**Background**

An oceanographic rental firm hires out instruments to survey crews who change with every job. It wants a buoyancy-driven underwater glider, with the deck cradle that it travels in. The glider sinks and rises through coastal water, measures as it goes, and reports from the surface. Units are knocked about on deck and turned round quickly between hires. This is a premium product: a lost glider costs the firm far more than a dearer part.

**Goals**

- Dive to 200 m, gliding at about 26 degrees and making 0.35 m/s over the ground in still water.
- Stay at sea for 60 days without service.
- Carry up to 4 kg of the hirer's instruments inside the hull.
- Carry the firm's own sensors outside: a conductivity probe with two 18 mm sealed stems 130 mm apart, and a 36 mm round oxygen sensor.
- Hold its aerials clear of the water while it reports.
- Come up and signal its position even if its controller has died.
- Let one technician open, service, close and leak-check the hull with hand tools within an hour.

**Constraints**

- 100 units a year.
- Length at most 2.1 m. In its cradle, with everything fitted, it must go into a rack bay 600 mm wide and 450 mm high.
- Mass at most 65 kg without the cradle. One lifting point, rated for 570 N.
- Shocks of 3 g while strapped in the cradle.
- Sea water throughout; deck and store temperatures from -10 to 50 °C.
- The maker is a precision machine shop that also works sheet metal, moulds plastics and assembles circuit boards. It cannot wind fibre tubes.

---

**What the sea and the deck ask**

At 200 m the sea presses with 1,025 × 9.81 × 200 = 2.0 MPa, or 20 bar. On a 220 mm hull that is 76 kN endways. A dive at 26 degrees covers about 820 m and takes 39 minutes, so 60 days hold some 2,200 dives. On deck the cases are the 570 N lift and 3 g in the cradle.

**1. A 220 mm hull in three tubes**

The glider must displace its own weight, about 55.5 litres. At 180 mm diameter even a plain cylinder of that volume is 2.18 m long, over the limit. A 260 mm hull adds 40% to the frontal area. At 220 mm the bore is 203.2 mm, and a ring of 33.5 mm battery cells on an 83 mm radius reaches 99.8 mm, which just fits.

Two 470 mm tubes stand either side of a 234 mm payload bay. The aluminium rings between them also stiffen the wall. Without them the free length is about 1.2 m instead of 0.47 m, and the buckling pressure falls to two fifths. Each joint has a 3.53 mm O-ring in a 2.8 mm gap, a squeeze of 21%.

**2. The tube material is the main compromise**

The shop can turn laminate but cannot wind fibre. Phenolic tubes with an 8.4 mm wall, at about 8 GPa, would buckle near 29 bar. That leaves too little over 20 bar for a material that softens when wet, and I would allow them only 50 m. So all three tubes are carbon-epoxy of 50 GPa, wound outside to our drawing. They cost more, but buckle above 140 bar. Phenolic tubes serve for tank trials only; they are lighter and need 1.0 kg more ballast, about three more sector weights.

**3. One rod closes the hull**

Bolted flanges at every joint would cost service time and put fasteners in the sea. Instead one tie rod, tightened to 1.7 N m (1.1 kN), pulls the aft cap towards the pump frame. Below the surface the sea closes the joints far harder. The key enters through the vacuum port on the centre line, so the port that opens the hull also leak-checks it.

**4. A sea-water piston in the nose**

An oil pump with an outside bladder needs a reservoir and valves. A piston moves the water directly, and its water at the nose helps to tip the glider.

- **Size:** a 90 mm effective bore and 80 mm stroke give 509 cm³. A 120 mm bore would need 22.6 kN and 20 N m at the screw, above the gearhead's 15 N m.
- **Force:** 6,362 mm² × 2.0 MPa = 12.7 kN. On a 5 mm lead at 90% efficiency that is 11.2 N m, or 5.1 A at the 90 W motor through 156:1. The motor holds this for one 21 s stroke in each dive; without rests it is good for 9.4 kN.
- **Path:** a 51202 thrust bearing (about 25 kN static) passes the force to a 14 mm plate and four rods with M8 ends, at 3.2 kN / 36.6 mm² = 87 MPa each. A brake holds the idle motor.
- **Seal:** a rolling diaphragm has no sliding seal to wear. It is plain 1 mm nitrile rubber without fabric, and its life is unproven: it must first survive 2,200 dives' strokes at 20 bar, or get a fabric ply.

**5. The battery sets the glide angle**

The forward pack, about 9 kg, slides ±25 mm on a PTFE sheet. With the pump's water it shifts the centre of gravity about 7 mm. Against an estimated 5.1 mm between the centres of gravity and buoyancy, that allows about 54 degrees.

At 26 degrees the pack needs 39 N plus some 8 N of friction; the drive is rated at 150 N. Its 10 × 1.5 screw in a bronze carriage locks itself, so it needs no brake.

**6. Short wings and an upright fin**

Long swept wings glide better but would have to come off for the rack. These 4 mm laminate wings span 508 mm and stay on. Their acetal rails grow and shrink 1.6 mm over 30 °C, so each aft screw clamps only a bush in a slot.

The rudder turns ±25 degrees. Sea pressure pushes its 6 mm stock inward with 57 N, which a clip and washer carry. Their friction is about 0.05 N m, against 0.2 N m from the gearmotor.

**7. Reporting, and coming home alone**

A 1.4 litre air bladder under the tail lifts it with 14 N, and the aerials sit at the top of the fin. A 0.5 kg steel weight hangs on a corroding wire. It weighs 0.43 kg in water, while a pump stuck full adds 0.26 kg, so dropping it still leaves 0.17 kg of lift. A timer, fed from the main packs or a small emergency pack, fires the wire, and the position beacon runs by itself.

**8. Payload traded against ballast**

Twelve steel weights of 0.33 kg hang in the bay. Up to 4 kg of instruments take their place, so trim changes little. With the full 4 kg, 0.2 kg of shot leaves the two ballast bottles beside the pump, and the instruments sit some 27 mm further forward to balance it.

**9. Power and leads**

Seventy-six lithium cells give 515 Ah at 15 V, 7.7 kWh. The pump averages 0.7 W. With 4 W allowed for electronics, 60 days take 6.8 kWh.

The forward harness runs still through the middle of the sliding pack; only the pack's own lead flexes. Wet cables enter through threaded bulkhead connectors, the aerial leads through a penetrator in the fin base. Air runs in 4 mm hose.

**Making, at 100 a year**

- Turned: caps, rings, phenolic tubes for trials, pump pieces, rods and the titanium boom. Seal grooves and spigots are cut with the faces they serve.
- Milled: plates, frame, fin base and rails. Laminate wings and battery plates are routed.
- Laser cut, then bent where needed: 2 mm trays, guard plates and hanger, with holes kept off the bends.
- Printed in PA12, which the shop must buy in: mast, rudder, aerial housing and small clamps. The mast floods, so it carries no pressure.
- Moulded: the ABS nose, the PP cowling, which is slit to spring over the fin, and the rubber diaphragm.
- Bought: carbon-epoxy tubes, motors, ball screw, bearings, battery packs, sensors, modem, beacon, connectors, seals and screws.

**Assembly and service**

1. Build pump and pitch drive on the front cap; add tube and sliding pack.
2. Build the bay with probe, tray and weights; push it on and bolt the aft pack to it.
3. Build electronics and tail on the aft cap; slide this unit up and plug in with 150 mm still open.
4. Close, tighten the rod, enter the plug but leave it four turns out, draw the vacuum through it and screw it home.
5. Fit drop weight, cowling, nose, wings and bail; trim in a tank.

For service, pull the power plug, take off the cowling, the drop weight and each wing rail's aft screw, then reverse steps 4 and 3.

**Check against the brief**

- Depth 200 m: to be tested. The carbon-epoxy tubes buckle above 140 bar, 140 / 20 = 7 times the pressure there, but a first set must pass a pressure test.
- Glide angle and 0.35 m/s: to be tested.
- 60 days: to be tested; it rests on the 4 W allowance, against which sensors, modem and the hirer's instruments must still be added up.
- Payload 4 kg: met for strength at rest, with 49 MPa when it sits at the tray's middle, against a yield of at least 160. At 3 g it isn't shown: 148 MPa leaves 8%. The tray has no fixing holes for instruments yet; each hirer's set needs its own, which weaken it, so thicker sheet or flanged sides must be worked out.
- Outside sensors: met, with 18 mm ports 130 mm apart and a 36.2 mm clamp.
- Aerials clear, and surfacing alone: to be tested.
- One-hour service: to be tested.
- Length: met, 1.90 m of 2.1 with the power plug. Rack bay: met, 508 mm wide and 376 mm high in 600 × 450.
- Mass: met, 57.7 kg allowed against 65; the tank trim brings it to the displacement.
- Lift 570 N: to be tested. At rest the bail carries at most 36 N m, but snatch in a swell can double that. A 14 mm bail would then bend at 72 N m / 269 mm³ = 267 MPa, above the steel's yield of about 205, so it is 18 mm thick, for 72 N m / 573 mm³ = 126 MPa. Nose and tail hang out from the bay on joints that only the tie rod and the vacuum hold shut; these are to be tested at the same doubled load.
- 3 g in the cradle: **missed**. The one strap, near the nose, leaves the tail free to jump, and only friction holds the vehicle endways against 57.7 × 3 × 9.81 = 1.7 kN. It needs a hold-down behind the bay and end stops. A second strap of the same shape doesn't fit there, because bail, probe, wings and oxygen sensor are in its way, and the hull has no shoulder low down for a stop to push on. What has to be worked out is a stiff hoop that clears the wing roots, and feet that can take the 1.7 kN endways from the bail. The model that follows doesn't have them, and must before release. Inside, the pack puts 265 N endways on a small 625 bearing. That is missed too: it takes about a quarter of its 0.4 to 0.7 kN static rating, 175 N at most, so the pitch screw needs a thrust bearing.
- -10 to 50 °C: rails met, moving 1.6 mm in slots that allow 2.2; the rest to be tested.
- Sea water: not shown; whether the two zinc anodes, 60 g in all, last 60 days has to be worked out.
- Knocks on deck: to be tested, fin and wings first.
- Cost: not costed. The moulds weigh heavily at this volume.

Other weak spots: where the epoxy on a tube's end wears through, the carbon will corrode the aluminium caps and rings in sea water, so it must be looked over whenever the hull is open. The acetal fin base may creep under long pressure, so it must be held at 20 bar and gauged before release, and the thrust plate, at an estimated 114 to 137 MPa by its screw holes, needs a proof test.

design.py (build123d, millimetres) builds the pieces and their assembly, and ends with product, the parts list, where each made piece names the folder of its shop programs. Its other words: bodies: what moves as one, the first standing still; joins: how the copies of a body hold; joints: a tree, each at 0 in the pose drawn; couples: gears, screws, belts and cables; order: each copy with the way it comes from, and how far; show: about six seconds of the product at work; slings: cloth or cord fast to two bodies; yearly: how many are made in a year; spec: the ratings, loads, sizes and flows of such a product; drives: what moves each axis; tools: tool points with their payload; balances: it walks, flies, swims or balances; unit: two parts of one bought reducer or screw; harnesses: wires and cables with their ends, holds and runs, cut to length. Part 1 of 4:

FILE: design.py
"""Buoyancy-driven ocean glider for 200 m, strapped into its deck cradle."""
import functools
import math
from collections import namedtuple

from build123d import *


# Hull frame: X to starboard, Y up from the centre line, Z aft from the nose joint; a name with S_ is a station along Z.
# Plan frame, for what lies flat: X aft, Y to starboard, Z up.

# ---------------------------------------------------------------- features
Holes = namedtuple("Holes", "kind d at depth blind pitch lead")
Lead = namedtuple("Lead", "d angle")  # the cone at a hole's mouth, over which an O-ring enters
Arc = namedtuple("Arc", "r z radius")
Thread = namedtuple("Thread", "d pitch start end")
COARSE = {2: 0.4, 2.5: 0.45, 3: 0.5, 4: 0.7, 5: 0.8, 6: 1, 8: 1.25, 10: 1.5}
UNF_D, UNF_PITCH = 11.11, 1.27  # 7/16-20 UNF port
DRILL_POINT = 0.3
UP_Y = Plane((0, 0, 0), x_dir=(0, 0, 1), z_dir=(0, 1, 0))


def polar(radius, *angles):
    return [(radius * math.cos(math.radians(a)), radius * math.sin(math.radians(a))) for a in angles]


def from_keel(radius, *angles):
    """Points at these angles to both sides of the keel."""
    return polar(radius, *sorted({side * a - 90 for a in angles for side in (1, -1)}))


def pair(x, y):
    return [(x, y), (-x, y)]


def abreast(y, *xs):
    return [(x, side * y) for x in xs for side in (1, -1)]


def radial(*angles):
    """Planes whose X runs along the hull and whose Z points outward."""
    return [Plane((0, 0, 0), x_dir=(0, 0, 1), z_dir=(*way, 0)) for way in polar(1, *angles)]


def holes(kind, d, points, mouth, end, on=Plane.XY, blind=False, pitch=None, lead=None):
    planes = on if isinstance(on, list) else [on]
    at = [(p.from_local_coords((x, y, mouth)), p.z_dir * math.copysign(1, end - mouth)) for p in planes for x, y in points]
    return Holes(kind, d, at, abs(end - mouth), blind, pitch or COARSE.get(d), lead)


drilled = functools.partial(holes, "drill")
reamed = functools.partial(holes, "ream")
bored = functools.partial(holes, "bore", blind=True)
sunk = functools.partial(holes, "sink", blind=True)
tapped = functools.partial(holes, "tap", blind=True)
tapped_through = functools.partial(holes, "tap")
CENTRE = [(0, 0)]


def profile(*corners):
    """A turned section as (r, z); a third number chamfers that corner."""
    out = []
    for k, corner in enumerate(corners):
        if isinstance(corner, Arc) or len(corner) == 2:
            out.append(corner)
            continue
        here = Vector(corner[:2])
        for other in (corners[k - 1], corners[(k + 1) % len(corners)]):
            out.append(tuple(here + (Vector(other[:2]) - here).normalized() * corner[2])[:2])
    return out


def outline(corners, plane=Plane.XY):
    """A face through the corners; a third number rounds that corner, an Arc leads up to it."""
    edges = []
    for a, b in zip(corners, [*corners[1:], corners[0]]):
        p, q = Vector(a[:2]), Vector(b[:2])
        if isinstance(b, Arc):
            rise = b.radius - math.copysign(math.sqrt(b.radius ** 2 - (q - p).length ** 2 / 4), b.radius)
            edges.append(Edge.make_three_point_arc(p, (p + q) / 2 + (q - p).normalized().cross(Vector(0, 0, 1)) * rise, q))
        else:
            edges.append(Edge.make_line(p, q))
    face = Face(Wire(edges))
    for corner in corners:
        if len(corner) == 3 and not isinstance(corner, Arc):
            face = face.fillet_2d(corner[2], [face.vertices().sort_by_distance((*corner[:2], 0))[0]])
    return plane * (face if face.normal_at().Z > 0 else -face)


def about_y(half):
    return [*half, *[(-c[0], *c[1:]) for c in reversed(half)]]


def about_x(half):
    return [*half, *[(c[0], -c[1], *c[2:]) for c in reversed(half)]]


def turn(section, mode=Mode.ADD):
    revolve(outline(section, Plane.XZ), Axis.Z, mode=mode)


def prism(face, z0, z1, on=Plane.XY, mode=Mode.ADD):
    extrude(on.offset(z0) * face, z1 - z0, dir=on.z_dir, mode=mode)


def boss(d, z0, z1, at=CENTRE, on=Plane.XY, mode=Mode.ADD):
    with Locations(*[on.location * Pos(x, y, (z0 + z1) / 2) for x, y in at]):
        Cylinder(d / 2, abs(z1 - z0), mode=mode)


def block(x0, x1, y0, y1, z0, z1, mode=Mode.ADD):
    with Locations(((x0 + x1) / 2, (y0 + y1) / 2, (z0 + z1) / 2)):
        Box(x1 - x0, y1 - y0, z1 - z0, mode=mode)


def rounded(x0, x1, y0, y1, r):
    return outline([(x0, y0, r), (x1, y0, r), (x1, y1, r), (x0, y1, r)])


def oblong(x0, x1, width, y=0):
    r = width / 2
    return outline([Arc(x0 + r, y - r, r), (x1 - r, y - r), Arc(x1, y, r), Arc(x1 - r, y + r, r), (x0 + r, y + r), Arc(x0, y, r)])


def hexagon(flats):
    return outline(polar(flats / math.sqrt(3), *range(0, 360, 60)))


def core(h):
    """Diameter and depth of the drilled hole under a blind thread or reamed bore."""
    under, deeper = (h.pitch, 3 * h.pitch) if h.kind == "tap" else (0.2, 0.6) if h.kind == "ream" else (0, 0)
    return h.d - under, h.depth + deeper


def lead_depth(h):
    return (h.lead.d - h.d) / 2 / math.tan(math.radians(h.lead.angle / 2))


def drill(*groups):
    for h in groups:
        mouth = [(h.lead.d / 2, 0), (h.d / 2, -lead_depth(h))] if h.lead else [(h.d / 2, 0)]
        section, tip = [(0, 0), *mouth, (h.d / 2, -h.depth)], -h.depth
        if h.blind and h.kind in ("drill", "tap", "ream"):
            d, depth = core(h)
            section += [(d / 2, -h.depth), (d / 2, -depth)] * (h.kind != "drill")
            tip = -depth - DRILL_POINT * d
        cutter = Solid.revolve(outline([*section, (0, tip)], Plane.XZ), 360, Axis.Z)
        with Locations(*seats(Location(), h)):
            add(cutter, mode=Mode.SUBTRACT)


def seats(place, group, back=0):
    """Where screws stand over these holes, so far back from the mouths."""
    return [place * Plane(mouth - way * back, z_dir=-way).location for mouth, way in group.at]


def piece(*steps):
    """A turned piece: its section, then its holes."""
    with BuildPart() as part:
        turn(steps[0])
        drill(*steps[1:])
    return part.part


def sleeve(bore, d, z0, z1, edge=0.3):
    return profile((bore / 2, z0, edge), (d / 2, z0, edge), (d / 2, z1, edge), (bore / 2, z1, edge))


def bar(d, length, edge=0.5):
    return profile((0, 0), (d / 2, 0, edge), (d / 2, length, edge), (0, length))


def spanner_flats(across, z0, z1):
    for side in (1, -1):
        block(-across, across, *sorted((side * across / 2, side * across)), z0, z1, Mode.SUBTRACT)


# ---------------------------------------------------------------- pressure hull
AXIS_HEIGHT = 136
HULL_R, BORE_R = 110, 101.6
TUBE, BAY_TUBE, BAND, CAP_BAND = 470, 234, 18, 20
S_FORE_RING = TUBE + BAND / 2
S_BAY = TUBE + BAND
S_AFT_RING = S_BAY + BAY_TUBE + BAND / 2
S_AFT_TUBE = S_BAY + BAY_TUBE + BAND
S_AFT_CAP = S_AFT_TUBE + TUBE
SPIGOT, SPIGOT_R, SPIGOT_BORE_R = 18, BORE_R - 0.07, 95
GLAND_R, GLAND_AT, GLAND_W = 98.8, 6, 4.8  # groove for an AS568-265 O-ring
GLAND_MID = GLAND_AT + GLAND_W / 2


def spigot(z, way):
    """From a shoulder outward: land, O-ring groove, land and lead-in."""
    steps = [(SPIGOT_R, 0), (SPIGOT_R, GLAND_AT), (GLAND_R, GLAND_AT), (GLAND_R, GLAND_AT + GLAND_W),
             (SPIGOT_R, GLAND_AT + GLAND_W), (SPIGOT_R, SPIGOT - 2), (SPIGOT_R - 1, SPIGOT)]
    return [(r, z + way * along) for r, along in steps]


def hull_tube(length):
    return profile((BORE_R, 3), (BORE_R + 1, 0), (HULL_R, 0, 0.5), (HULL_R, length, 0.5), (BORE_R + 1, length), (BORE_R, length - 3))


HULL_TUBE_SECTION, BAY_TUBE_SECTION = hull_tube(TUBE), hull_tube(BAY_TUBE)
CTD_ANGLE, CTD_POSTS = -15, pair(65, 0)
CTD_PORTS = reamed(18, [(BAY_TUBE / 2 + x, 0) for x, _ in CTD_POSTS], HULL_R, BORE_R - 1, radial(CTD_ANGLE), lead=Lead(20.5, 90))


def make_hull_tube():
    return piece(HULL_TUBE_SECTION)


def make_bay_tube():
    return piece(BAY_TUBE_SECTION, CTD_PORTS)


S_DOME, DOME_R, NOSE = -130, 101.5, 315
CAP_EDGE = 0.4  # breaks the cap's edges at both seams
S_CAP_FACE, S_CAP_FLOOR, S_DIAPHRAGM, DOME_SEAT_R = -142, -118, -139, 96
HEAD_SEAT_R, BEAD_SEAT, LINER_FLANGE_R, LINER_R, LINER_FLANGE = 61.2, 2.7, 56, 52, 6
CAP_HOLLOW = [(SPIGOT_BORE_R, -10), (104, -10), (104, -25), (103, -55), (101, -84), (98, S_CAP_FLOOR)]  # a wall of 5 to 6 mm: 53 MPa at 25 bar
FRONT_CAP_SECTION = profile(
    (HEAD_SEAT_R, S_CAP_FACE, 0.5), (DOME_SEAT_R, S_CAP_FACE, 1), (DOME_SEAT_R, S_DOME), (DOME_R, S_DOME, CAP_EDGE), Arc(HULL_R, -CAP_EDGE, 1000),
    (HULL_R - CAP_EDGE, 0), *spigot(0, 1), (SPIGOT_BORE_R, SPIGOT, 1), *CAP_HOLLOW, (LINER_R, S_CAP_FLOOR, 0.5),
    (LINER_R, S_DIAPHRAGM + LINER_FLANGE, 0.5), (LINER_FLANGE_R, S_DIAPHRAGM + LINER_FLANGE), (LINER_FLANGE_R, S_DIAPHRAGM + BEAD_SEAT),
    (HEAD_SEAT_R, S_DIAPHRAGM + BEAD_SEAT))
HEAD_BOLTS = polar(67, *range(0, 360, 30))
PUMP_RODS = [(50, 50), (-50, -50), (-50, 50), (50, -50)]  # the first two guide the yoke
LEAK_Y, LEAK_SCREW_X = -77, 15
NOSE_PORT = (-84, 0)
CAP_HEAD_TAPS = tapped(5, HEAD_BOLTS, S_CAP_FACE, S_CAP_FACE + 12)
ROD_SEAT, ROD_PILOT = 9, 3.5  # reamed seats locate the pump rods
CAP_ROD_SEATS = reamed(ROD_SEAT, PUMP_RODS, S_CAP_FLOOR, S_CAP_FLOOR - ROD_PILOT - 0.7, blind=True)
CAP_ROD_TAPS = tapped(8, PUMP_RODS, S_CAP_FLOOR, S_CAP_FLOOR - 15)
CAP_LEAK_TAPS = tapped(3, pair(LEAK_SCREW_X, LEAK_Y), S_CAP_FLOOR, S_CAP_FLOOR - 7)
# Bonding wires join each ring to the nearer cap, and so to its anode. Their lugs lie under screws in bare threads.
NOSE_BOND, TAIL_BOND, LUG = (-78, 22), (74, -26), 0.8
CAP_BOND_TAP = tapped(4, [NOSE_BOND], S_CAP_FLOOR, S_CAP_FLOOR - 8.5)
CAP_PORT = tapped_through(UNF_D, [NOSE_PORT], S_CAP_FACE, S_CAP_FLOOR, pitch=UNF_PITCH)
CAP_ANODE_TAP = tapped(4, [(84, 0)], S_CAP_FACE, S_CAP_FACE + 8)
CAP_TRIM_POCKETS = drilled(10, from_keel(84, 6, 18, 30, 60, 120, 150, 162, 174), S_CAP_FACE, S_CAP_FACE + 8, blind=True)
DOME_SCREW_ANGLES, S_DOME_SCREWS = (45, 135, 225, 315), -137
DOME_SCREWS = radial(*DOME_SCREW_ANGLES)
CAP_DOME_TAPS = tapped(3, [(S_DOME_SCREWS, 0)], DOME_SEAT_R, DOME_SEAT_R - 8, DOME_SCREWS)
NOTCH, NOTCH_AT, NOTCH_DEPTH = 8, 3.2, 4  # for the hull separator
CAP_NOTCHES = drilled(NOTCH, [(-NOTCH_AT, 0)], HULL_R, HULL_R - NOTCH_DEPTH, radial(0, 180), blind=True)
INDEX_MARK, INDEX_W, INDEX_DEPTH = (-16, -2), 2, 0.6  # marks the top


def make_front_cap():
    with BuildPart() as part:
        turn(FRONT_CAP_SECTION)
        drill(CAP_HEAD_TAPS, CAP_ROD_SEATS, CAP_ROD_TAPS, CAP_LEAK_TAPS, CAP_BOND_TAP, CAP_PORT, CAP_ANODE_TAP, CAP_TRIM_POCKETS, CAP_DOME_TAPS, CAP_NOTCHES)
        prism(oblong(*INDEX_MARK, INDEX_W), HULL_R - INDEX_DEPTH, HULL_R + 1, UP_Y, Mode.SUBTRACT)
    return part.part


DOME_WALL, WATER_PORT, PORT_LIP = 3, 12, 1.5
DOME_CURVE = [(DOME_R, S_DOME), (92.5, -180), (78, -230), (60, -270), (41, -295), (25, -308.5), (10.5, -NOSE)]
DOME_ROOM = [(DOME_SEAT_R + 0.2, S_CAP_FACE - 1), (89.5, -180), (75, -229), (57, -269), (39, -293), (23, -306), (8, DOME_WALL - NOSE)]
DOME_LEAD_IN = [(DOME_SEAT_R + 1.4, S_DOME), (DOME_SEAT_R + 0.4, S_DOME - 1)]
DOME_SCREW_SEAT = 99
DOME_SCALLOP = about_x([(-14, 6.5), (4.2, 3.8, 3.5)])  # round each screw, running out toward the nose
DOME_HOLES = [drilled(3.4, [(S_DOME_SCREWS, 0)], DOME_R, DOME_SEAT_R - 1, DOME_SCREWS), drilled(WATER_PORT, CENTRE, -NOSE - PORT_LIP, DOME_WALL + 1 - NOSE),
              drilled(4, [(-150, 0)], DOME_R, 92, radial(90, 270))]  # vent and drain


def spun(curve, before=(), after=()):
    """The solid that a smooth curve, with straight stretches at its ends, sweeps round the axis."""
    first, last = [*before, curve[0]], [curve[-1], *after]
    with BuildPart() as part:
        with BuildSketch(Plane.XZ):
            with BuildLine():
                arc = ThreePointArc(*curve[:3])
                for to in curve[3:]:
                    arc = TangentArc(arc @ 1, to, tangent=arc % 1)
                Polyline(*last, (0, last[-1][1]), (0, first[0][1]), *first)
            make_face()
        revolve(axis=Axis.Z)
    return part.part


def dome_forms():
    skin, room = spun(DOME_CURVE, after=[(9.5, -NOSE - PORT_LIP)]), spun(DOME_ROOM, DOME_LEAD_IN)
    with BuildPart() as outer:
        add(skin)
        for plane in DOME_SCREWS:
            extrude(plane.location * Pos(S_DOME_SCREWS, 0, DOME_SCREW_SEAT) * Rot(0, -0.8, 0) * outline(DOME_SCALLOP), 4, mode=Mode.SUBTRACT)
    return outer.part, room


def make_nose_dome():
    outer, inner = dome_forms()
    with BuildPart() as part:
        add(outer)
        add(inner, mode=Mode.SUBTRACT)
        drill(*DOME_HOLES)
    return part.part


RING_WEB_R, RING_WEB, GUARD_R = 76, 10, 90
RING_END = BAND / 2 + SPIGOT
RING_SECTION = profile(
    (SPIGOT_BORE_R, -RING_END, 1), *spigot(-BAND / 2, -1)[::-1], (HULL_R, -BAND / 2, 0.5), (HULL_R, BAND / 2, 0.5), *spigot(BAND / 2, 1),
    (SPIGOT_BORE_R, RING_END, 1), (SPIGOT_BORE_R, RING_WEB / 2), (RING_WEB_R, RING_WEB / 2, 0.5), (RING_WEB_R, -RING_WEB / 2, 0.5),
    (SPIGOT_BORE_R, -RING_WEB / 2))
GUARD_SCREWS, PACK_EARS, PACK_HEEL, BAIL_SCREW_ANGLE = polar(84, 45, 135, 225, 315), pair(71, 43), (0, -83), 15
RING_GUARD_TAPS = tapped_through(4, GUARD_SCREWS, RING_WEB / 2, -RING_WEB / 2)
RING_PACK_TAPS = tapped_through(6, [*PACK_EARS, PACK_HEEL], RING_WEB / 2, -RING_WEB / 2)
RING_RAIL_TAPS = tapped(5, CENTRE, HULL_R, HULL_R - 10, radial(0, 180))
RING_BAIL_TAPS = tapped(6, CENTRE, HULL_R, HULL_R - 17, radial(90 - BAIL_SCREW_ANGLE, 90 + BAIL_SCREW_ANGLE))
RING_NOTCHES = drilled(NOTCH, [(BAND / 2 - NOTCH_AT, 0)], HULL_R, HULL_R - NOTCH_DEPTH, radial(11, 169), blind=True)


def make_stiffener_ring():
    return piece(RING_SECTION, RING_GUARD_TAPS, RING_PACK_TAPS, RING_RAIL_TAPS, RING_BAIL_TAPS, RING_NOTCHES)


AFT_FACE, COWL_SEAT_R = 38, 107.5
S_AFT_FLOOR, S_AFT_FACE = S_AFT_CAP + CAP_BAND, S_AFT_CAP + AFT_FACE
AFT_CAP_SECTION = profile(
    (0, CAP_BAND), (SPIGOT_BORE_R, CAP_BAND, 2), (SPIGOT_BORE_R, -SPIGOT, 1), *spigot(0, -1)[::-1], (HULL_R, 0, 0.5), (HULL_R, CAP_BAND, 0.5),
    (COWL_SEAT_R, CAP_BAND), (COWL_SEAT_R, AFT_FACE, 6), (0, AFT_FACE))
BOOM_Y, BOOM_SEAT, BOOM_BOLTS = 80, 20, polar(15.5, 45, 135, 225, 315)
TAIL_PORTS = {"power": (-48, 48), "strobe": (48, 48), "optode": (-74, 12), "burn": (74, 12)}
AIR_PORT, TAIL_ANODE, DEPTH_PORT = (-58, -13), (58, -13), (45, -50)
BEAM_BOLTS, BRACKET_BOLTS, BLADDER_BOLTS = pair(24, 23), pair(34, 0), pair(20, -39)
OPTODE_ANGLE, OPTODE_SCREW_ANGLES = 160, (145, 139)
OPTODE_SCREWS = radial(*OPTODE_SCREW_ANGLES)
AFT_VACUUM_PORT = tapped_through(UNF_D, CENTRE, AFT_FACE, CAP_BAND, pitch=UNF_PITCH)
AFT_PORTS = tapped_through(UNF_D, TAIL_PORTS.values(), AFT_FACE, CAP_BAND, pitch=UNF_PITCH)
SAE_CONE, SAE_NECK = Lead(12.4, 24), 2.4  # SAE J1926-1 port, dash 4, for a 3-904 O-ring
AFT_AIR_PORT = tapped_through(UNF_D, [AIR_PORT], AFT_FACE, CAP_BAND, pitch=UNF_PITCH, lead=SAE_CONE)
AFT_DEPTH_PORT = tapped_through(UNF_D, [DEPTH_PORT], CAP_BAND, AFT_FACE, pitch=UNF_PITCH, lead=SAE_CONE)
AFT_TRIM_POCKETS = drilled(10, from_keel(94, 0, 12, 24, 36, 48), AFT_FACE, AFT_FACE - 6, blind=True)
PORT_SEAL_D, PORT_SEAL_DEPTH = 15.2, 1.15  # seat for an 11 x 1.5 O-ring
CUP_LAND, CUP_LAND_DEPTH = 25, 0.5  # spot face for the evacuation cup
S_PLUG = S_AFT_FACE - CUP_LAND_DEPTH
AFT_CUP_LAND = sunk(CUP_LAND, CENTRE, AFT_FACE, AFT_FACE - CUP_LAND_DEPTH)
AFT_PLUG_SEAT = sunk(PORT_SEAL_D, CENTRE, AFT_FACE, AFT_FACE - CUP_LAND_DEPTH - PORT_SEAL_DEPTH)
BOOM_LEAD = Lead(BOOM_SEAT + 1.6, 60)
AFT_BOOM_BORE = reamed(BOOM_SEAT, [(0, BOOM_Y)], AFT_FACE, CAP_BAND, lead=BOOM_LEAD)
AFT_BOOM_TAPS = tapped(4, [(x, BOOM_Y + y) for x, y in BOOM_BOLTS], AFT_FACE, AFT_FACE - 10.5)
AFT_BEAM_TAPS = tapped(6, BEAM_BOLTS, AFT_FACE, AFT_FACE - 10.5)
AFT_BLADDER_TAPS = tapped(4, BLADDER_BOLTS, AFT_FACE, AFT_FACE - 8)
AFT_ANODE_TAP = tapped(6, [TAIL_ANODE], AFT_FACE, AFT_FACE - 10)
AFT_BRACKET_TAPS = tapped(6, BRACKET_BOLTS, CAP_BAND, CAP_BAND + 10.5)
AFT_LEAK_TAPS = tapped(3, pair(LEAK_SCREW_X, LEAK_Y), CAP_BAND, CAP_BAND + 7)
AFT_BOND_TAP = tapped(4, [TAIL_BOND], CAP_BAND, CAP_BAND + 8.5)
AFT_RAIL_AT = 7
AFT_RAIL_TAPS = tapped(5, [(AFT_RAIL_AT, 0)], HULL_R, HULL_R - 9.5, radial(0, 180))
AFT_NOTCHES = drilled(NOTCH, [(NOTCH_AT, 0)], HULL_R, HULL_R - NOTCH_DEPTH, radial(-11, 191), blind=True)
AFT_OPTODE_TAPS = tapped(4, [(CAP_BAND / 2, 0)], HULL_R, HULL_R - 9, OPTODE_SCREWS)
SLIT_SCREW_ANGLES, SLIT_SCREW_AT = (80, 100), 7  # a screw on each side holds the cowling's slit shut against the full bladder
SLIT_SCREWS, SLIT_SCREW_SEAT = radial(*SLIT_SCREW_ANGLES), HULL_R - 0.05
AFT_COWL_TAPS = tapped(4, [(CAP_BAND + SLIT_SCREW_AT, 0)], COWL_SEAT_R, COWL_SEAT_R - 9, SLIT_SCREWS)


def make_aft_cap():
    return piece(AFT_CAP_SECTION, AFT_VACUUM_PORT, AFT_PORTS, AFT_AIR_PORT, AFT_DEPTH_PORT, AFT_CUP_LAND, AFT_PLUG_SEAT, AFT_BOOM_BORE, AFT_BOOM_TAPS,
                 AFT_BEAM_TAPS, AFT_BLADDER_TAPS, AFT_ANODE_TAP, AFT_TRIM_POCKETS, AFT_BRACKET_TAPS, AFT_LEAK_TAPS, AFT_BOND_TAP, AFT_RAIL_TAPS,
                 AFT_NOTCHES, AFT_OPTODE_TAPS, AFT_COWL_TAPS)


# ---------------------------------------------------------------- buoyancy pump
# 90 mm effective bore x 80 mm stroke = 509 cm3; 7180 rpm at 15 V / 156 x 5 mm lead = 3.8 mm/s = 24 cm3/s.
# 20 bar = 12.7 kN = 11.2 N m at the screw = 5.1 A; 24.8 bar = 15.8 kN = 14 N m = 6.4 A.
PUMP_TRAVEL, PUMP_LEAD, PUMP_RATIO = 40, 5, 156
CYLINDER_R, PISTON_R, RUBBER, GASKET_GAP = 47.5, 42.5, 1, 0.8
S_HEAD_FLANGE, S_HEAD_FLOOR, S_HEAD_FACE = -152, -187, -200
PUMP_HEAD_SECTION = profile(
    (WATER_PORT / 2, S_HEAD_FACE - 10), (12, S_HEAD_FACE - 10, 1), (12, S_HEAD_FACE), (54, S_HEAD_FACE, 2), (54, S_HEAD_FLANGE, 2),
    (73, S_HEAD_FLANGE, 1), (73, S_CAP_FACE, 0.5), (HEAD_SEAT_R - 0.1, S_CAP_FACE), (HEAD_SEAT_R - 0.1, S_DIAPHRAGM - GASKET_GAP, 0.4),
    (CYLINDER_R, S_DIAPHRAGM - GASKET_GAP, 0.5), (CYLINDER_R, S_HEAD_FLOOR, 1), (WATER_PORT / 2, S_HEAD_FLOOR))
HEAD_HOLES = drilled(5.5, HEAD_BOLTS, S_HEAD_FLANGE, S_CAP_FACE)
SONAR_BEND_Y, SONAR_FOOT, SONAR_FOOT_X = -20, 18, 22
HEAD_BRACKET_TAPS = tapped(4, pair(SONAR_FOOT_X, SONAR_BEND_Y - SONAR_FOOT), S_HEAD_FACE, S_HEAD_FACE + 7.2)
HEAD_RIBS, HEAD_RIB, HEAD_POCKET_R, HEAD_POCKET = 6, 10, 48, 8
CYLINDER_SECTION = profile((CYLINDER_R, 0, 0.5), (LINER_FLANGE_R - 0.1, 0, 0.5), (LINER_FLANGE_R - 0.1, LINER_FLANGE, 0.5),
                           (LINER_R - 0.04, LINER_FLANGE), (LINER_R - 0.04, 56, 1), (CYLINDER_R, 56, 1))


def make_pump_head():
    with BuildPart() as part:
        turn(PUMP_HEAD_SECTION)
        with BuildSketch(Plane.XY.offset(S_HEAD_FACE)) as pockets:
            Circle(HEAD_POCKET_R)
            with PolarLocations(0, HEAD_RIBS // 2):
                Rectangle(2 * HULL_R, HEAD_RIB, mode=Mode.SUBTRACT)
            fillet(pockets.vertices(), 5)
        extrude(amount=HEAD_POCKET, mode=Mode.SUBTRACT)
        drill(HEAD_HOLES, HEAD_BRACKET_TAPS)
    return part.part


def make_cylinder():
    return piece(CYLINDER_SECTION)


# Rim and eye end in moulded beads, which hook into glands 3.5 deep in the front cap and the piston. With head and retainer seated metal to metal,
# a bead is squeezed by 1.0 +- 0.3 (16 to 28%) and fills four fifths of its gland.
BEAD, BEAD_W, EYE_R = 4.5, 3.6, 8
DIAPHRAGM_R, EYE_SEAT_R = LINER_FLANGE_R + BEAD_W, EYE_R + BEAD_W + 0.1
FOLD, FOLD_R, FOLD_MID = 25, 2, (CYLINDER_R + PISTON_R) / 2
FOLD_IN, FOLD_OUT = FOLD_MID - FOLD_R, FOLD_MID + FOLD_R


def bead(inner):
    r, crown = BEAD_W / 2, BEAD - RUBBER
    return [(inner + BEAD_W, 0), (inner + BEAD_W, crown - r), Arc(inner + r, crown, r), Arc(inner, crown - r, r), (inner, 0)]


DIAPHRAGM_DRY_SIDE = [*bead(LINER_FLANGE_R), (FOLD_OUT, 0), (FOLD_OUT, FOLD), Arc(FOLD_MID, FOLD + FOLD_R, FOLD_R), Arc(FOLD_IN, FOLD, FOLD_R), (FOLD_IN, 0), *bead(EYE_R)]
DIAPHRAGM_WET_SIDE = [(EYE_R, -RUBBER), (FOLD_IN + RUBBER, -RUBBER), (FOLD_IN + RUBBER, FOLD), Arc(FOLD_MID, FOLD + FOLD_R - RUBBER, RUBBER - FOLD_R),
                      Arc(FOLD_OUT - RUBBER, FOLD, RUBBER - FOLD_R), (FOLD_OUT - RUBBER, -RUBBER), (DIAPHRAGM_R, -RUBBER)]
RETAINER, RETAINER_HUB_R, RETAINER_LAND_R = 6, 6, 14
RETAINER_SECTION = profile((6.7, -RETAINER), (PISTON_R, -RETAINER, 1), (PISTON_R, -RUBBER, 1), (RETAINER_LAND_R + 0.5, -RUBBER), (RETAINER_LAND_R, -GASKET_GAP),
                           (RETAINER_HUB_R, -GASKET_GAP), (RETAINER_HUB_R, BEAD_SEAT, 0.3), (3.2, BEAD_SEAT), (3.2, 3.5 - RETAINER))


def make_diaphragm():
    return piece(DIAPHRAGM_WET_SIDE + DIAPHRAGM_DRY_SIDE)


def make_retainer():
    return piece(RETAINER_SECTION)


PISTON, NUT_D, NUT_BODY, NUT_FLANGE, NUT_FLANGE_D, NUT_BOLT_R = 148, 36, 41, 10, 58, 23.5
NUT_BOLTS = polar(NUT_BOLT_R, 45, 135, 225, 315)
S_NUT = S_DIAPHRAGM + PISTON
S_YOKE, YOKE = S_NUT + NUT_FLANGE, 8
SKIRT, CROWN = 52, 24
WAIST_R, WAIST = 26, (SKIRT + 6, PISTON - 22)  # lightens the bow; 14 MPa at the pump's peak force
PISTON_SECTION = profile((0, BEAD_SEAT), (EYE_SEAT_R, BEAD_SEAT), (EYE_SEAT_R, 0, 0.5), (PISTON_R, 0, 1), (PISTON_R, SKIRT, 1), (NUT_FLANGE_D / 2, SKIRT, 3),
                         (NUT_FLANGE_D / 2, WAIST[0]), (WAIST_R, WAIST[0]), (WAIST_R, WAIST[1]), (NUT_FLANGE_D / 2, WAIST[1]), (NUT_FLANGE_D / 2, PISTON, 0.5),
                         (NUT_D / 2 + 0.05, PISTON, 0.5), (NUT_D / 2 + 0.05, CROWN), (0, CROWN))
PISTON_CROWN_TAP = tapped(6, CENTRE, 0, 16)
PISTON_NUT_TAPS = tapped(5, NUT_BOLTS, PISTON, PISTON - 14)
POT_LUG_Y, POT_Y = -47, -66
YOKE_BUSH_SEATS = reamed(16, PUMP_RODS[:2], YOKE, 0)
YOKE_HOLES = [drilled(25, CENTRE, YOKE, 0), drilled(5.5, NUT_BOLTS, YOKE, 0), drilled(3.4, [(0, POT_LUG_Y)], YOKE, 0)]


def make_piston():
    return piece(PISTON_SECTION, PISTON_CROWN_TAP, PISTON_NUT_TAPS)


def make_yoke():
    hub = 38
    with BuildPart() as part:
        with BuildSketch() as plate:
            Circle(hub)
            SlotCenterToCenter(math.dist(*PUMP_RODS[:2]), 26, rotation=45)
            with Locations((0, POT_LUG_Y / 2)):
                SlotCenterToCenter(-POT_LUG_Y, 10, rotation=90)
            fillet([v for v in plate.vertices() if abs(math.hypot(v.X, v.Y) - hub) < 0.01 and abs(v.Y) > 1], 4.5)
        extrude(amount=YOKE)
        drill(YOKE_BUSH_SEATS, *YOKE_HOLES)
    return part.part


S_THRUST, THRUST = 82, 14
PUMP_ROD = S_THRUST - S_CAP_FLOOR
PILOT_R, ROD_FLATS = ROD_SEAT / 2 - 0.015, 8
ROD_PILOT_END = PUMP_ROD + THRUST - 2
ROD_THREADS = Thread(8, 1.25, -13, -ROD_PILOT - 1.3), Thread(8, 1.25, ROD_PILOT_END + 1.3, ROD_PILOT_END + 15)
PUMP_ROD_SECTION = profile((0, ROD_THREADS[0].start), (4, ROD_THREADS[0].start, 0.8), (4, -ROD_PILOT), (PILOT_R, 0.5 - ROD_PILOT), (PILOT_R, 0), (6, 0, 0.2),
                           (6, PUMP_ROD, 0.2), (PILOT_R, PUMP_ROD), (PILOT_R, ROD_PILOT_END - 0.5), (4, ROD_PILOT_END),
                           (4, ROD_THREADS[1].end, 0.8), (0, ROD_THREADS[1].end))
BELL_R, BELL_FLANGE_R, BELL, FLANGE = 33, 45, 70, 6
BELL_BOLTS = polar(40, 30, 150, 210, 330)  # away from the thrust plate's centre lines, where it bends most
PITCH_Y = 72
PITCH_BOLTS = [(x, PITCH_Y + y) for x, y in abreast(9.5, 10.5, -10.5)]
BOTTLES, RESERVE_Y, RESERVE_X, POT_SCREW_X, WIRE_WAY = pair(72, 0), 68, 26, 4.5, (-35, 38)
THRUST_OUTLINE = about_y([(26, -82, 12), (64, -62, 16), (90, -16, 20), (90, 16, 20), (66, 62, 16), (30, 88, 12)])
# The first guide rod locates the plate in a reamed seat. The second clocks it in a slot that points at the first, and is set parallel by the yoke
# before its nut is tightened. The other two rods only pull, and pass with room.
ROD_FLOAT = 0.2
THRUST_ROD_SEAT = reamed(ROD_SEAT, PUMP_RODS[:1], THRUST, 0)
THRUST_ROD_SLOT = [tuple(Vector(PUMP_RODS[1]) + Vector(PUMP_RODS[0]).normalized() * way * ROD_FLOAT)[:2] for way in (1, -1)]
THRUST_HOLES = [drilled(4.5, BELL_BOLTS, THRUST, 0), drilled(ROD_SEAT + 2 * ROD_FLOAT, PUMP_RODS[2:], THRUST, 0), drilled(21, BOTTLES, THRUST, 0),
                drilled(3.4, PITCH_BOLTS + pair(RESERVE_X, RESERVE_Y) + pair(POT_SCREW_X, POT_Y), THRUST, 0),
                drilled(12, [(0, PITCH_Y), *pair(*WIRE_WAY)], THRUST, 0), drilled(21, pair(27, -61), THRUST, 0), sunk(30, BOTTLES, THRUST, 3)]
THRUST_PITCH_SINKS = sunk(6.2, PITCH_BOLTS, 0, 4)


def make_pump_rod():
    with BuildPart() as part:
        turn(PUMP_ROD_SECTION)
        spanner_flats(11, PUMP_ROD - ROD_FLATS, PUMP_ROD)
    return part.part


def make_thrust_plate():
    with BuildPart() as part:
        extrude(outline(THRUST_OUTLINE), THRUST)
        boss(2 * BELL_R + 0.2, 0, THRUST, mode=Mode.SUBTRACT)
        with BuildSketch():
            SlotCenterPoint(PUMP_RODS[1], THRUST_ROD_SLOT[0], ROD_SEAT)
        extrude(amount=THRUST, mode=Mode.SUBTRACT)
        drill(THRUST_ROD_SEAT, *THRUST_HOLES, THRUST_PITCH_SINKS)
    return part.part


RESERVE, RESERVE_D, HOLDER, HOLDER_FLOOR = 54, 27, 38, 9  # three wrapped C cells
S_RESERVE = S_THRUST - HOLDER_FLOOR - RESERVE
HOLDER_INSERT_HOLES = sunk(4, pair(RESERVE_X, RESERVE_Y), 0, -7)


def make_emergency_holder():
    with BuildPart() as part:
        for across, end, mode in ((RESERVE_D + 4.4, 0, Mode.ADD), (RESERVE_D + 0.8, -HOLDER_FLOOR, Mode.SUBTRACT)):
            prism(oblong(-RESERVE_X - across / 2, RESERVE_X + across / 2, across, RESERVE_Y), -HOLDER, end, mode=mode)
        drill(HOLDER_INSERT_HOLES)
    return part.part


BELL_FLANGE, THRUST_SEAT, RADIAL_SEAT = 8, 3, 13  # seats for a 51202 and a 6002 bearing
BELL_SECTION = profile((16.1, -BELL_FLANGE, 0.5), (BELL_FLANGE_R, -BELL_FLANGE, 1), (BELL_FLANGE_R, 0, 0.5), (BELL_R - 0.5, 0), (BELL_R - 0.5, 2), (BELL_R, 2),
                       (BELL_R, BELL, 0.5), (22, BELL, 0.5), (22, RADIAL_SEAT + 9), (15.99, RADIAL_SEAT + 9, 0.5), (15.99, RADIAL_SEAT), (11.5, RADIAL_SEAT),
                       (11.5, THRUST_SEAT), (16.1, THRUST_SEAT))
TIE_BARS, FLANGE_BOLTS, GEARHEAD_BOLTS = pair(28, 0), polar(28, 90, 270), polar(17.5, 45, 135, 225, 315)
BELL_PLATE_TAPS = tapped_through(4, BELL_BOLTS, 0, -BELL_FLANGE)
BELL_FLANGE_TAPS, BELL_BAR_TAPS = tapped(5, FLANGE_BOLTS, BELL, BELL - 12), tapped(5, TIE_BARS, BELL, BELL - 12)
S_FLANGE = S_THRUST + BELL
S_GEARHEAD = S_FLANGE + FLANGE
MOTOR_FLANGE_SECTION = profile((14.05, -2, 0.3), (21.95, -2, 0.3), (21.95, 0), (BELL_R, 0, 0.5), (BELL_R, FLANGE, 0.5), (14.05, FLANGE, 0.3))
MOTOR_FLANGE_HOLES = [drilled(5.5, TIE_BARS + FLANGE_BOLTS, FLANGE, 0), drilled(4.3, GEARHEAD_BOLTS, FLANGE, -2)]
S_COUPLING, COUPLING, SHAFT_D, KEY, KEY_TOP = 112, 43, 12, 4, 7.8  # keyway to DIN 6885
COUPLING_SECTION = sleeve(SHAFT_D, 24, 0, COUPLING, 0.5)


def make_bearing_housing():
    return piece(BELL_SECTION, BELL_PLATE_TAPS, BELL_FLANGE_TAPS, BELL_BAR_TAPS)


def make_motor_flange():
    return piece(MOTOR_FLANGE_SECTION, *MOTOR_FLANGE_HOLES)


def make_coupling():
    with BuildPart() as part:
        turn(COUPLING_SECTION)
        block(0, KEY_TOP, -KEY / 2, KEY / 2, 0, COUPLING, Mode.SUBTRACT)
    return part.part


S_TIE_PLATE, TIE_PLATE, TIE_BOSS, CLAMP_Y, CLAMP_X = 384, 8, 30, 24, 14
TIE_BAR = S_TIE_PLATE - S_GEARHEAD
TIE_BAR_SECTION, TIE_BAR_TAPS = bar(10, TIE_BAR), [tapped(5, CENTRE, 0, 11), tapped(5, CENTRE, TIE_BAR, TIE_BAR - 11)]
TIE_BOSS_TAP = tapped_through(8, CENTRE, TIE_BOSS, 0)
TIE_CLAMP_TAPS = tapped_through(3, pair(CLAMP_X, CLAMP_Y), TIE_PLATE, 0)
TIE_PLATE_HOLES = drilled(5.5, TIE_BARS, TIE_PLATE, 0)


def make_tie_bar():
    with BuildPart() as part:
        turn(TIE_BAR_SECTION)
        spanner_flats(8, TIE_BAR - ROD_FLATS, TIE_BAR)
        drill(*TIE_BAR_TAPS)
    return part.part


def make_tie_plate():
    with BuildPart() as part:
        with BuildSketch():
            Circle(34)
            with Locations((0, -24)):
                Rectangle(70, 20, align=(Align.CENTER, Align.MAX), mode=Mode.SUBTRACT)
            with Locations((0, CLAMP_Y)):
                Circle(8, mode=Mode.SUBTRACT)
                Rectangle(11, 20, align=(Align.CENTER, Align.MIN), mode=Mode.SUBTRACT)
        extrude(amount=TIE_PLATE)
        boss(18, TIE_PLATE, TIE_BOSS)
        drill(TIE_BOSS_TAP, TIE_CLAMP_TAPS, TIE_PLATE_HOLES)
    return part.part


def make_harness_clamp():
    with BuildPart() as part:
        extrude(oblong(-CLAMP_X - 6, CLAMP_X + 6, 14), 3)
        boss(12, 3, 10)
        drill(drilled(3.4, pair(CLAMP_X, 0), 3, 0), drilled(7, CENTRE, 10, 0))
        block(-2, 2, 0, 8, 3, 10, Mode.SUBTRACT)
    return part.part


# ---------------------------------------------------------------- altimeter bracket
SHEET, BEND_R, DIVE_ANGLE = 2, 2, 26
CLINCH_M3, CLINCH_M4 = 4.2, 5.4  # holes for self-clinching nuts
SONAR_BASE, SONAR_LEG, SONAR_WIDE, SONAR_AT, SONAR_BOLTS = 26, 66, 60, 37, abreast(22, -22, 22)
SONAR_BEND = 90 - DIVE_ANGLE
SONAR_PLANE = Plane(Rot(0, -SONAR_BEND, 0) * Pos(SONAR_AT, 0, 0))


def angle_section(base, leg, angle):
    """A sheet whose leg rises from the outer corner at the origin."""
    (lx, lz), (nx, nz) = polar(leg, angle)[0], polar(SHEET, angle + 90)[0]
    return outline([(-base, 0), (0, 0, BEND_R + SHEET), (lx, lz), (lx + nx, lz + nz),
                    (-SHEET * math.tan(math.radians(angle / 2)), SHEET, BEND_R), (-base, SHEET)])


def channel_section(half, high, t=SHEET, r=BEND_R):
    return outline([(-half, 0, r + t), (half, 0, r + t), (half, high), (half - t, high), (half - t, t, r), (t - half, t, r), (t - half, high), (-half, high)])


def make_altimeter_bracket():
    with BuildPart() as part:
        prism(angle_section(SONAR_BASE, SONAR_LEG, SONAR_BEND), -SONAR_WIDE / 2, SONAR_WIDE / 2, Plane.XZ)
        drill(drilled(4.5, abreast(SONAR_FOOT_X, -SONAR_FOOT), SHEET, 0), drilled(CLINCH_M4, SONAR_BOLTS, SHEET, 0, SONAR_PLANE))
        prism(oblong(-6, SONAR_LEG, 12), 0, SHEET, SONAR_PLANE, Mode.SUBTRACT)
    return part.part


# ---------------------------------------------------------------- pitch drive and batteries
PITCH_TRAVEL, PITCH_LEAD = 25, 1.5
S_FRAME, FRAME, FRAME_X, FRAME_Y, FRAME_END, WINDOW_X = S_THRUST + THRUST, 108, 15, 14, 12, 10
FRAME_TOP, POT_EARS = PITCH_Y + FRAME_Y, (8.5, 102)
FRAME_BEARING_SEAT = bored(16, [(0, PITCH_Y)], 0, 5)  # 625 bearing
FRAME_FRONT_HOLE, FRAME_REAR_HOLE = drilled(13, [(0, PITCH_Y)], 0, FRAME_END + 3), sunk(21.5, [(0, PITCH_Y)], FRAME, FRAME - 4)
FRAME_HUB_HOLE = drilled(15, [(0, PITCH_Y)], FRAME, FRAME - FRAME_END - 3)
FRAME_FRONT_TAPS, FRAME_REAR_TAPS = tapped(3, PITCH_BOLTS, 0, 7), tapped(3, PITCH_BOLTS, FRAME, FRAME - 7)
FRAME_POT_TAPS = tapped_through(2.5, [(z, 0) for z in POT_EARS], FRAME_TOP, PITCH_Y + 6, UP_Y)
FRAME_SLOTS, FRAME_SLOT, FRAME_SLOT_W = (18, 43.5, 69), 21, 9
MOTOR_PLATE, PITCH_MOTOR_BOLTS = 4, polar(8.5, 90, 210, 330)
MOTOR_PLATE_HOLES = [drilled(3.4, PITCH_BOLTS, MOTOR_PLATE, 0), drilled(2.3, [(x, PITCH_Y + y) for x, y in PITCH_MOTOR_BOLTS], MOTOR_PLATE, 0),
                     reamed(12, [(0, PITCH_Y)], MOTOR_PLATE, 0)]
S_PITCH_MOTOR = S_FRAME + FRAME + MOTOR_PLATE


def make_pitch_frame():
    with BuildPart() as part:
        block(-FRAME_X, FRAME_X, PITCH_Y - FRAME_Y, FRAME_TOP, 0, FRAME)
        prism(rounded(FRAME_END, FRAME - FRAME_END, -WINDOW_X, WINDOW_X, 4.5), PITCH_Y - FRAME_Y, FRAME_TOP, UP_Y, Mode.SUBTRACT)
        for z in FRAME_SLOTS:
            prism(oblong(z, z + FRAME_SLOT, FRAME_SLOT_W, PITCH_Y), -FRAME_X, FRAME_X, Plane.ZY, Mode.SUBTRACT)
        drill(FRAME_BEARING_SEAT, FRAME_FRONT_HOLE, FRAME_REAR_HOLE, FRAME_HUB_HOLE, FRAME_FRONT_TAPS, FRAME_REAR_TAPS, FRAME_POT_TAPS)
    return part.part


def make_pitch_motor_plate():
    with BuildPart() as part:
        extrude(rounded(-FRAME_X, FRAME_X, PITCH_Y - FRAME_Y, FRAME_TOP, 2), MOTOR_PLATE)
        drill(*MOTOR_PLATE_HOLES)
    return part.part


LEAD_THREAD, LEAD_NUT_THREAD, LEAD_HUB = Thread(10, PITCH_LEAD, 14, 82), Thread(5, 0.8, -7, 0.5), FRAME - 2
LEAD_SCREW_SECTION = profile((0, LEAD_NUT_THREAD.start), (2.5, LEAD_NUT_THREAD.start, 0.6), (2.5, 5), (4, 5), (4, LEAD_THREAD.start),
                             (5, LEAD_THREAD.start + 1), (5, LEAD_THREAD.end), (3.9, LEAD_THREAD.end), (3.9, LEAD_THREAD.end + 4),
                             (6, LEAD_THREAD.end + 4), (6, LEAD_HUB, 0.5), (0, LEAD_HUB))
LEAD_SHAFT_BORE = reamed(4, CENTRE, LEAD_HUB, LEAD_HUB - 11, blind=True)
LEAD_SET_TAP = tapped_through(3, [(LEAD_HUB - 4.5, 0)], 6, 1, radial(0))
S_PACK, CARRIAGE, PACK_SCREW_Y = 152, 14, 50
CARRIAGE_TOP = FRAME_TOP - 1
CARRIAGE_NUT, CARRIAGE_TAP = tapped_through(10, [(0, PITCH_Y)], CARRIAGE, 0), tapped_through(5, [(0, PACK_SCREW_Y)], CARRIAGE, 0)
CARRIAGE_PIN_HOLE = reamed(3, [(CARRIAGE / 2, 0)], CARRIAGE_TOP, CARRIAGE_TOP - 4.5, UP_Y, blind=True)


def make_lead_screw():
    return piece(LEAD_SCREW_SECTION, LEAD_SHAFT_BORE, LEAD_SET_TAP)


def make_carriage():
    with BuildPart() as part:
        extrude(rounded(0.1 - WINDOW_X, WINDOW_X - 0.1, PACK_SCREW_Y - 6, CARRIAGE_TOP, 2), CARRIAGE)
        drill(CARRIAGE_NUT, CARRIAGE_TAP, CARRIAGE_PIN_HOLE)
    return part.part


CELL_D, CELL, PACK_PLATE, PLATE_LEAD, SLIDE_SHEET = 33.5, 111, 8, 1.5, 1  # DD cell
INSULATOR, PACK_PAD = 0.5, 2  # a sheet on both ends of each layer; a foam pad of 3 mm, squeezed, takes up the cells' tolerance
LAYER = CELL + 2 * INSULATOR
PITCH_PLATE_R, AFT_PLATE_R = BORE_R - SLIDE_SHEET - 0.05, BORE_R - 0.3
PITCH_CELLS = from_keel(83, *range(12, 157, 24)) + from_keel(52, 24, 72)
AFT_CELLS = from_keel(83, *range(0, 97, 24)) + from_keel(49.3, 0, 40, 80)
AFT_DUMMIES = from_keel(83, 72, 96)[2:]  # hollow, and to starboard, where they offset the probe
PITCH_SPACERS, AFT_SPACERS = from_keel(94, 48, 144), from_keel(94, 36, 84)
PITCH_PACK, AFT_PACK, S_AFT_PACK = 2 * LAYER + PACK_PAD, 3 * LAYER + PACK_PAD, 761
PITCH_OUTLET, AFT_OUTLET = from_keel(52, 72)[0], from_keel(83, 96)[1]
# The carriage screw runs through the pack to its aft face, and is captive between the plates. Drawn right back, its tip is still in the front
# plate's hole and keeps the washer.
PACK_SCREW_D, PACK_SCREW_TAIL, PACK_SCREW_LIFT, PACK_WASHER, PACK_KEY, PACK_KEY_DEPTH = 9, 7, 12, 1, 4.05, 5  # for a 4 mm hexagon key
PACK_SCREW, PACK_SCREW_THREAD = PITCH_PACK + PACK_PLATE - PACK_WASHER, Thread(5, 0.8, -20, -4)
PACK_SCREW_BODY = PACK_SCREW - PACK_PLATE - PACK_SCREW_LIFT
PACK_SCREW_SECTION = profile((0, PACK_SCREW_THREAD.start), (2.5, PACK_SCREW_THREAD.start, 0.8), (2.5, 0), (PACK_SCREW_D / 2, 0, 0.3), (PACK_SCREW_D / 2, PACK_SCREW_BODY),
                             (PACK_SCREW_TAIL / 2, PACK_SCREW_BODY), (PACK_SCREW_TAIL / 2, PACK_SCREW, 0.4), (0, PACK_SCREW))
PACK_KEY_HOLE = drilled(4, CENTRE, PACK_SCREW, PACK_SCREW - PACK_KEY_DEPTH - 2, blind=True)
PITCH_WINDOW, PITCH_VENTS, PITCH_VENT_W, PITCH_VENT_Y = (-14, 14, 60, 88), (28, 39, 50), 7, (49, 68)
PITCH_PLATE_HOLES = [drilled(4.5, PITCH_SPACERS, PACK_PLATE, 0)]

PITCH_FRONT_HOLES = [*PITCH_PLATE_HOLES, drilled(5.5, [(0, PACK_SCREW_Y)], PACK_PLATE, 0)]
PITCH_REAR_HOLES = [*PITCH_PLATE_HOLES, drilled(PACK_SCREW_TAIL + 0.5, [(0, PACK_SCREW_Y)], PACK_PLATE, 0), drilled(13, [PITCH_OUTLET], PACK_PLATE, 0)]
SPACER_D = 8
AFT_PLATE_HOLES = [drilled(4.5, AFT_SPACERS, PACK_PLATE, 0), drilled(6.6, PACK_EARS, PACK_PLATE, 0), drilled(13, [AFT_OUTLET], PACK_PLATE, 0)]


def spacer_taps(length):
    return [tapped(4, CENTRE, 0, 10), tapped(4, CENTRE, length, length - 10)]


def pitch_plate(openings, groups):
    """Its leading edge is chamfered, to ride up on the slide sheet."""
    with BuildPart() as part:
        turn(profile((BELL_R + 3, 0), (PITCH_PLATE_R, 0, PLATE_LEAD), (PITCH_PLATE_R, PACK_PLATE), (BELL_R + 3, PACK_PLATE)))
        for opening in openings:
            prism(opening, 0, PACK_PLATE, mode=Mode.SUBTRACT)
        drill(*groups)
    return part.part


def make_pitch_front_plate():
    """The bridge that the carriage screw pulls on takes 40 MPa in a bump of 10 g."""
    return pitch_plate([rounded(-46, 46, 6, BELL_R + 4, 12), rounded(-FRAME_X - 1.5, FRAME_X + 1.5, PITCH_Y - FRAME_Y - 1, HULL_R, 3.5)], PITCH_FRONT_HOLES)


def make_pitch_rear_plate():
    vents = [Rot(0, 0, 90) * oblong(*PITCH_VENT_Y, PITCH_VENT_W, side * x) for x in PITCH_VENTS for side in (1, -1)]
    return pitch_plate([rounded(-46, 46, 6, PACK_SCREW_Y - 8, 12), rounded(*PITCH_WINDOW, 3.5), *vents], PITCH_REAR_HOLES)


def make_carriage_screw():
    with BuildPart() as part:
        turn(PACK_SCREW_SECTION)
        drill(PACK_KEY_HOLE)
        prism(hexagon(PACK_KEY), PACK_SCREW - PACK_KEY_DEPTH, PACK_SCREW, mode=Mode.SUBTRACT)
    return part.part


def make_aft_pack_plate():
    """Its aft edge is chamfered, to lead the tube over it."""
    with BuildPart() as part:
        turn(profile((0, 0), (AFT_PLATE_R, 0), (AFT_PLATE_R, PACK_PLATE, PLATE_LEAD), (0, PACK_PLATE)))
        prism(outline(about_y([(24, -24, 16), (24, 8, 3), (63, 8, 5), (63, 54, 3), (HULL_R, 54), (HULL_R, HULL_R)])), 0, PACK_PLATE, mode=Mode.SUBTRACT)
        drill(*AFT_PLATE_HOLES)
    return part.part


def make_pitch_spacer():
    return piece(bar(SPACER_D, PITCH_PACK), *spacer_taps(PITCH_PACK))


def make_aft_spacer():
    return piece(bar(SPACER_D, AFT_PACK), *spacer_taps(AFT_PACK))


# ---------------------------------------------------------------- payload bay
S_FORE_GUARD, S_AFT_GUARD = S_FORE_RING - RING_WEB / 2 - SHEET, S_AFT_RING + RING_WEB / 2
BAY_INSIDE = S_AFT_GUARD - S_FORE_GUARD - SHEET
S_BAY_MID = S_BAY + BAY_TUBE / 2
PACK_POST = S_AFT_PACK - S_AFT_GUARD - SHEET
PACK_POST_SECTION = profile((3.3, 0), (6, 0, 0.3), (6, PACK_POST, 0.3), (3.3, PACK_POST))
HEEL_POST_SECTION, HEEL_POST_TAP = bar(12, PACK_POST, 0.3), tapped(6, CENTRE, 0, 11)  # with its tube off, the pack leans on it with 130 N
SCIENCE_Y, SCIENCE_HALF, SCIENCE_LIP, SCIENCE_SCREW_X, SCIENCE_SCREW_Z = 28, 44, 18, 25, 12
# With carbon-epoxy tubes of 1.55 g/cm3, wiring and twelve weights, the glider weighs 57.0 kg and displaces 56.9; the tank trim takes out one weight
# and puts the rest into the trim pockets. Untrimmed it is level within 3 degrees, its centre of gravity 5.1 mm under that of buoyancy.
# A payload of up to 4 kg takes the weights' place; at the full 4 kg, 0.2 kg of shot also leaves the ballast bottles.
WEIGHT_CIRCLE, WEIGHT_PITCH, SECTOR, SECTOR_CHORD, STACK = 62, 22.5, 20, 48.2, 4
WEIGHT_BOLTS = from_keel(WEIGHT_CIRCLE, WEIGHT_PITCH / 2)
Socket = namedtuple("Socket", "x y wide high")
SIGNAL_SOCKET, PUMP_SOCKET, BATTERY_SOCKET = Socket(0, 19, 28, 10), Socket(-30, -20, 12, 8), Socket(30, -20, 15, 10)
GUARD_WAY_Y, GUIDE_SEAT = 60, 16
GUIDE_TUBE_SECTION = profile((6.5, -4), (GUIDE_SEAT / 2, -4, 0.4), (GUIDE_SEAT / 2, 0), (9.5, 0), (9.5, BAY_INSIDE), (GUIDE_SEAT / 2, BAY_INSIDE),
                             (GUIDE_SEAT / 2, BAY_INSIDE + 4, 0.4), (6.5, BAY_INSIDE + 4))
SECTOR_HOLES = drilled(5.5, WEIGHT_BOLTS, 0, SECTOR)


def guard_plate(weight_holes):
    boss(2 * GUARD_R, 0, SHEET)
    drill(drilled(4.5, GUARD_SCREWS, SHEET, 0), drilled(GUIDE_SEAT + 0.3, CENTRE, SHEET, 0),
          drilled(5.5, from_keel(WEIGHT_CIRCLE, *[WEIGHT_PITCH * (k + 0.5) for k in range(weight_holes // 2)]), SHEET, 0),
          drilled(3.4, pair(SCIENCE_SCREW_X, SCIENCE_Y + SCIENCE_SCREW_Z), SHEET, 0))


def make_fore_guard_plate():
    with BuildPart() as part:
        guard_plate(16)
        for s in (SIGNAL_SOCKET, PUMP_SOCKET, BATTERY_SOCKET):
            block(s.x - s.wide / 2 - 0.1, s.x + s.wide / 2 + 0.1, s.y - s.high / 2 - 0.1, s.y + s.high / 2 + 0.1, 0, SHEET, Mode.SUBTRACT)
    return part.part


def make_aft_guard_plate():
    with BuildPart() as part:
        guard_plate(14)
        drill(drilled(22, [(0, GUARD_WAY_Y)], SHEET, 0), drilled(6.6, [*PACK_EARS, PACK_HEEL], SHEET, 0))
    return part.part


def make_guide_tube():
    return piece(GUIDE_TUBE_SECTION)


def make_pack_post():
    return piece(PACK_POST_SECTION)


def make_heel_post():
    return piece(HEEL_POST_SECTION, HEEL_POST_TAP)


def make_sector_weight():
    with BuildPart() as part:
        with BuildSketch() as segment:
            Circle(RING_WEB_R - 1)
            split(bisect_by=Plane.XZ.offset(SECTOR_CHORD))
            fillet(segment.vertices(), 2)
        extrude(amount=SECTOR)
        drill(SECTOR_HOLES)
    return part.part


Board = namedtuple("Board", "long wide holes")
MAIN_BOARD = Board(300, 112, abreast(50, -144, -48, 48, 144))
COMMS_BOARD = Board(110, 90, abreast(39, -49, 49))
SCIENCE_BOARD = Board(120, 64, abreast(26, -54, 54))
LEAK_BOARD = Board(40, 22, pair(LEAK_SCREW_X, 0))
PCB, LOW_POST, HIGH_POST = 1.6, 10, 30
ARGOS, ARGOS_AT, ARGOS_BOLTS = (46, 30, 12), (31, -18), pair(17, 0)  # on the comms board
ARGOS_HOLES = [(ARGOS_AT[0] + x, ARGOS_AT[1] + y) for x, y in ARGOS_BOLTS]
PINS = {name: nets.split() for name, nets in {  # the nets of each connector, from pin 1
    "forward": "VDRIVE BRAKE PITCH_A PITCH_B +3V3 PUMP_POS PITCH_POS GND VSONAR GND ECHO LEAK_FORE GND RESERVE GND HULL",
    "pump": "GND BATT PUMP_A PUMP_B", "battery": "GND BATT", "science": "VSCIENCE GND SCI_TX SCI_RX OPTODE_TX OPTODE_RX", "ctd": "VSCIENCE GND CTD_TX CTD_RX",
    "starboard": "STROBE GND BURN GND +5V DEPTH GND VAUX AIR_PUMP HULL", "argos": "VBEACON GND ARGOS_TX",
    "port": "KEY GND VOPTODE GND OPTODE_TX OPTODE_RX LEAK_AFT GND VAUX VALVE BLADDER_FULL GND",
    "rudder": "RUDDER_A RUDDER_B +3V3 GND ENCODER_A ENCODER_B", "modem": "VMODEM GND MODEM_TXD MODEM_RXD", "compass": "+5V GND COMPASS_TXD COMPASS_RXD",
    "ribbon": "VMODEM VMODEM GND GND +5V GND MODEM_TX MODEM_RX COMPASS_TX COMPASS_RX GND RF_SCK GND RF_MOSI RF_MISO RADIO_CS ARGOS_TX RADIO_IRQ GND VBEACON"}.items()}
SCIENCE_POST_HOLES = drilled(CLINCH_M3, SCIENCE_BOARD.holes, SHEET, 0)
SCIENCE_LIP_HOLES = [drilled(CLINCH_M3, pair(SCIENCE_SCREW_X, SCIENCE_SCREW_Z), side * BAY_INSIDE / 2, side * (BAY_INSIDE / 2 - SHEET), Plane.YZ) for side in (-1, 1)]
SCIENCE_TIES = abreast(SCIENCE_HALF - 6, -75, 0, 75)


def make_science_tray():
    with BuildPart() as part:
        prism(channel_section(BAY_INSIDE / 2, SCIENCE_LIP), -SCIENCE_HALF, SCIENCE_HALF, Plane.XZ)
        drill(SCIENCE_POST_HOLES, *SCIENCE_LIP_HOLES, drilled(5, SCIENCE_TIES, SHEET, 0))
    return part.part


def bare_board(board, *more):
    with BuildPart() as part:
        block(-board.long / 2, board.long / 2, -board.wide / 2, board.wide / 2, 0, PCB)
        drill(drilled(3.2, [*board.holes, *more], PCB, 0))
    return part.part


def make_main_board():
    return bare_board(MAIN_BOARD)


def make_comms_board():
    return bare_board(COMMS_BOARD, *ARGOS_HOLES)


def make_science_board():
    return bare_board(SCIENCE_BOARD)
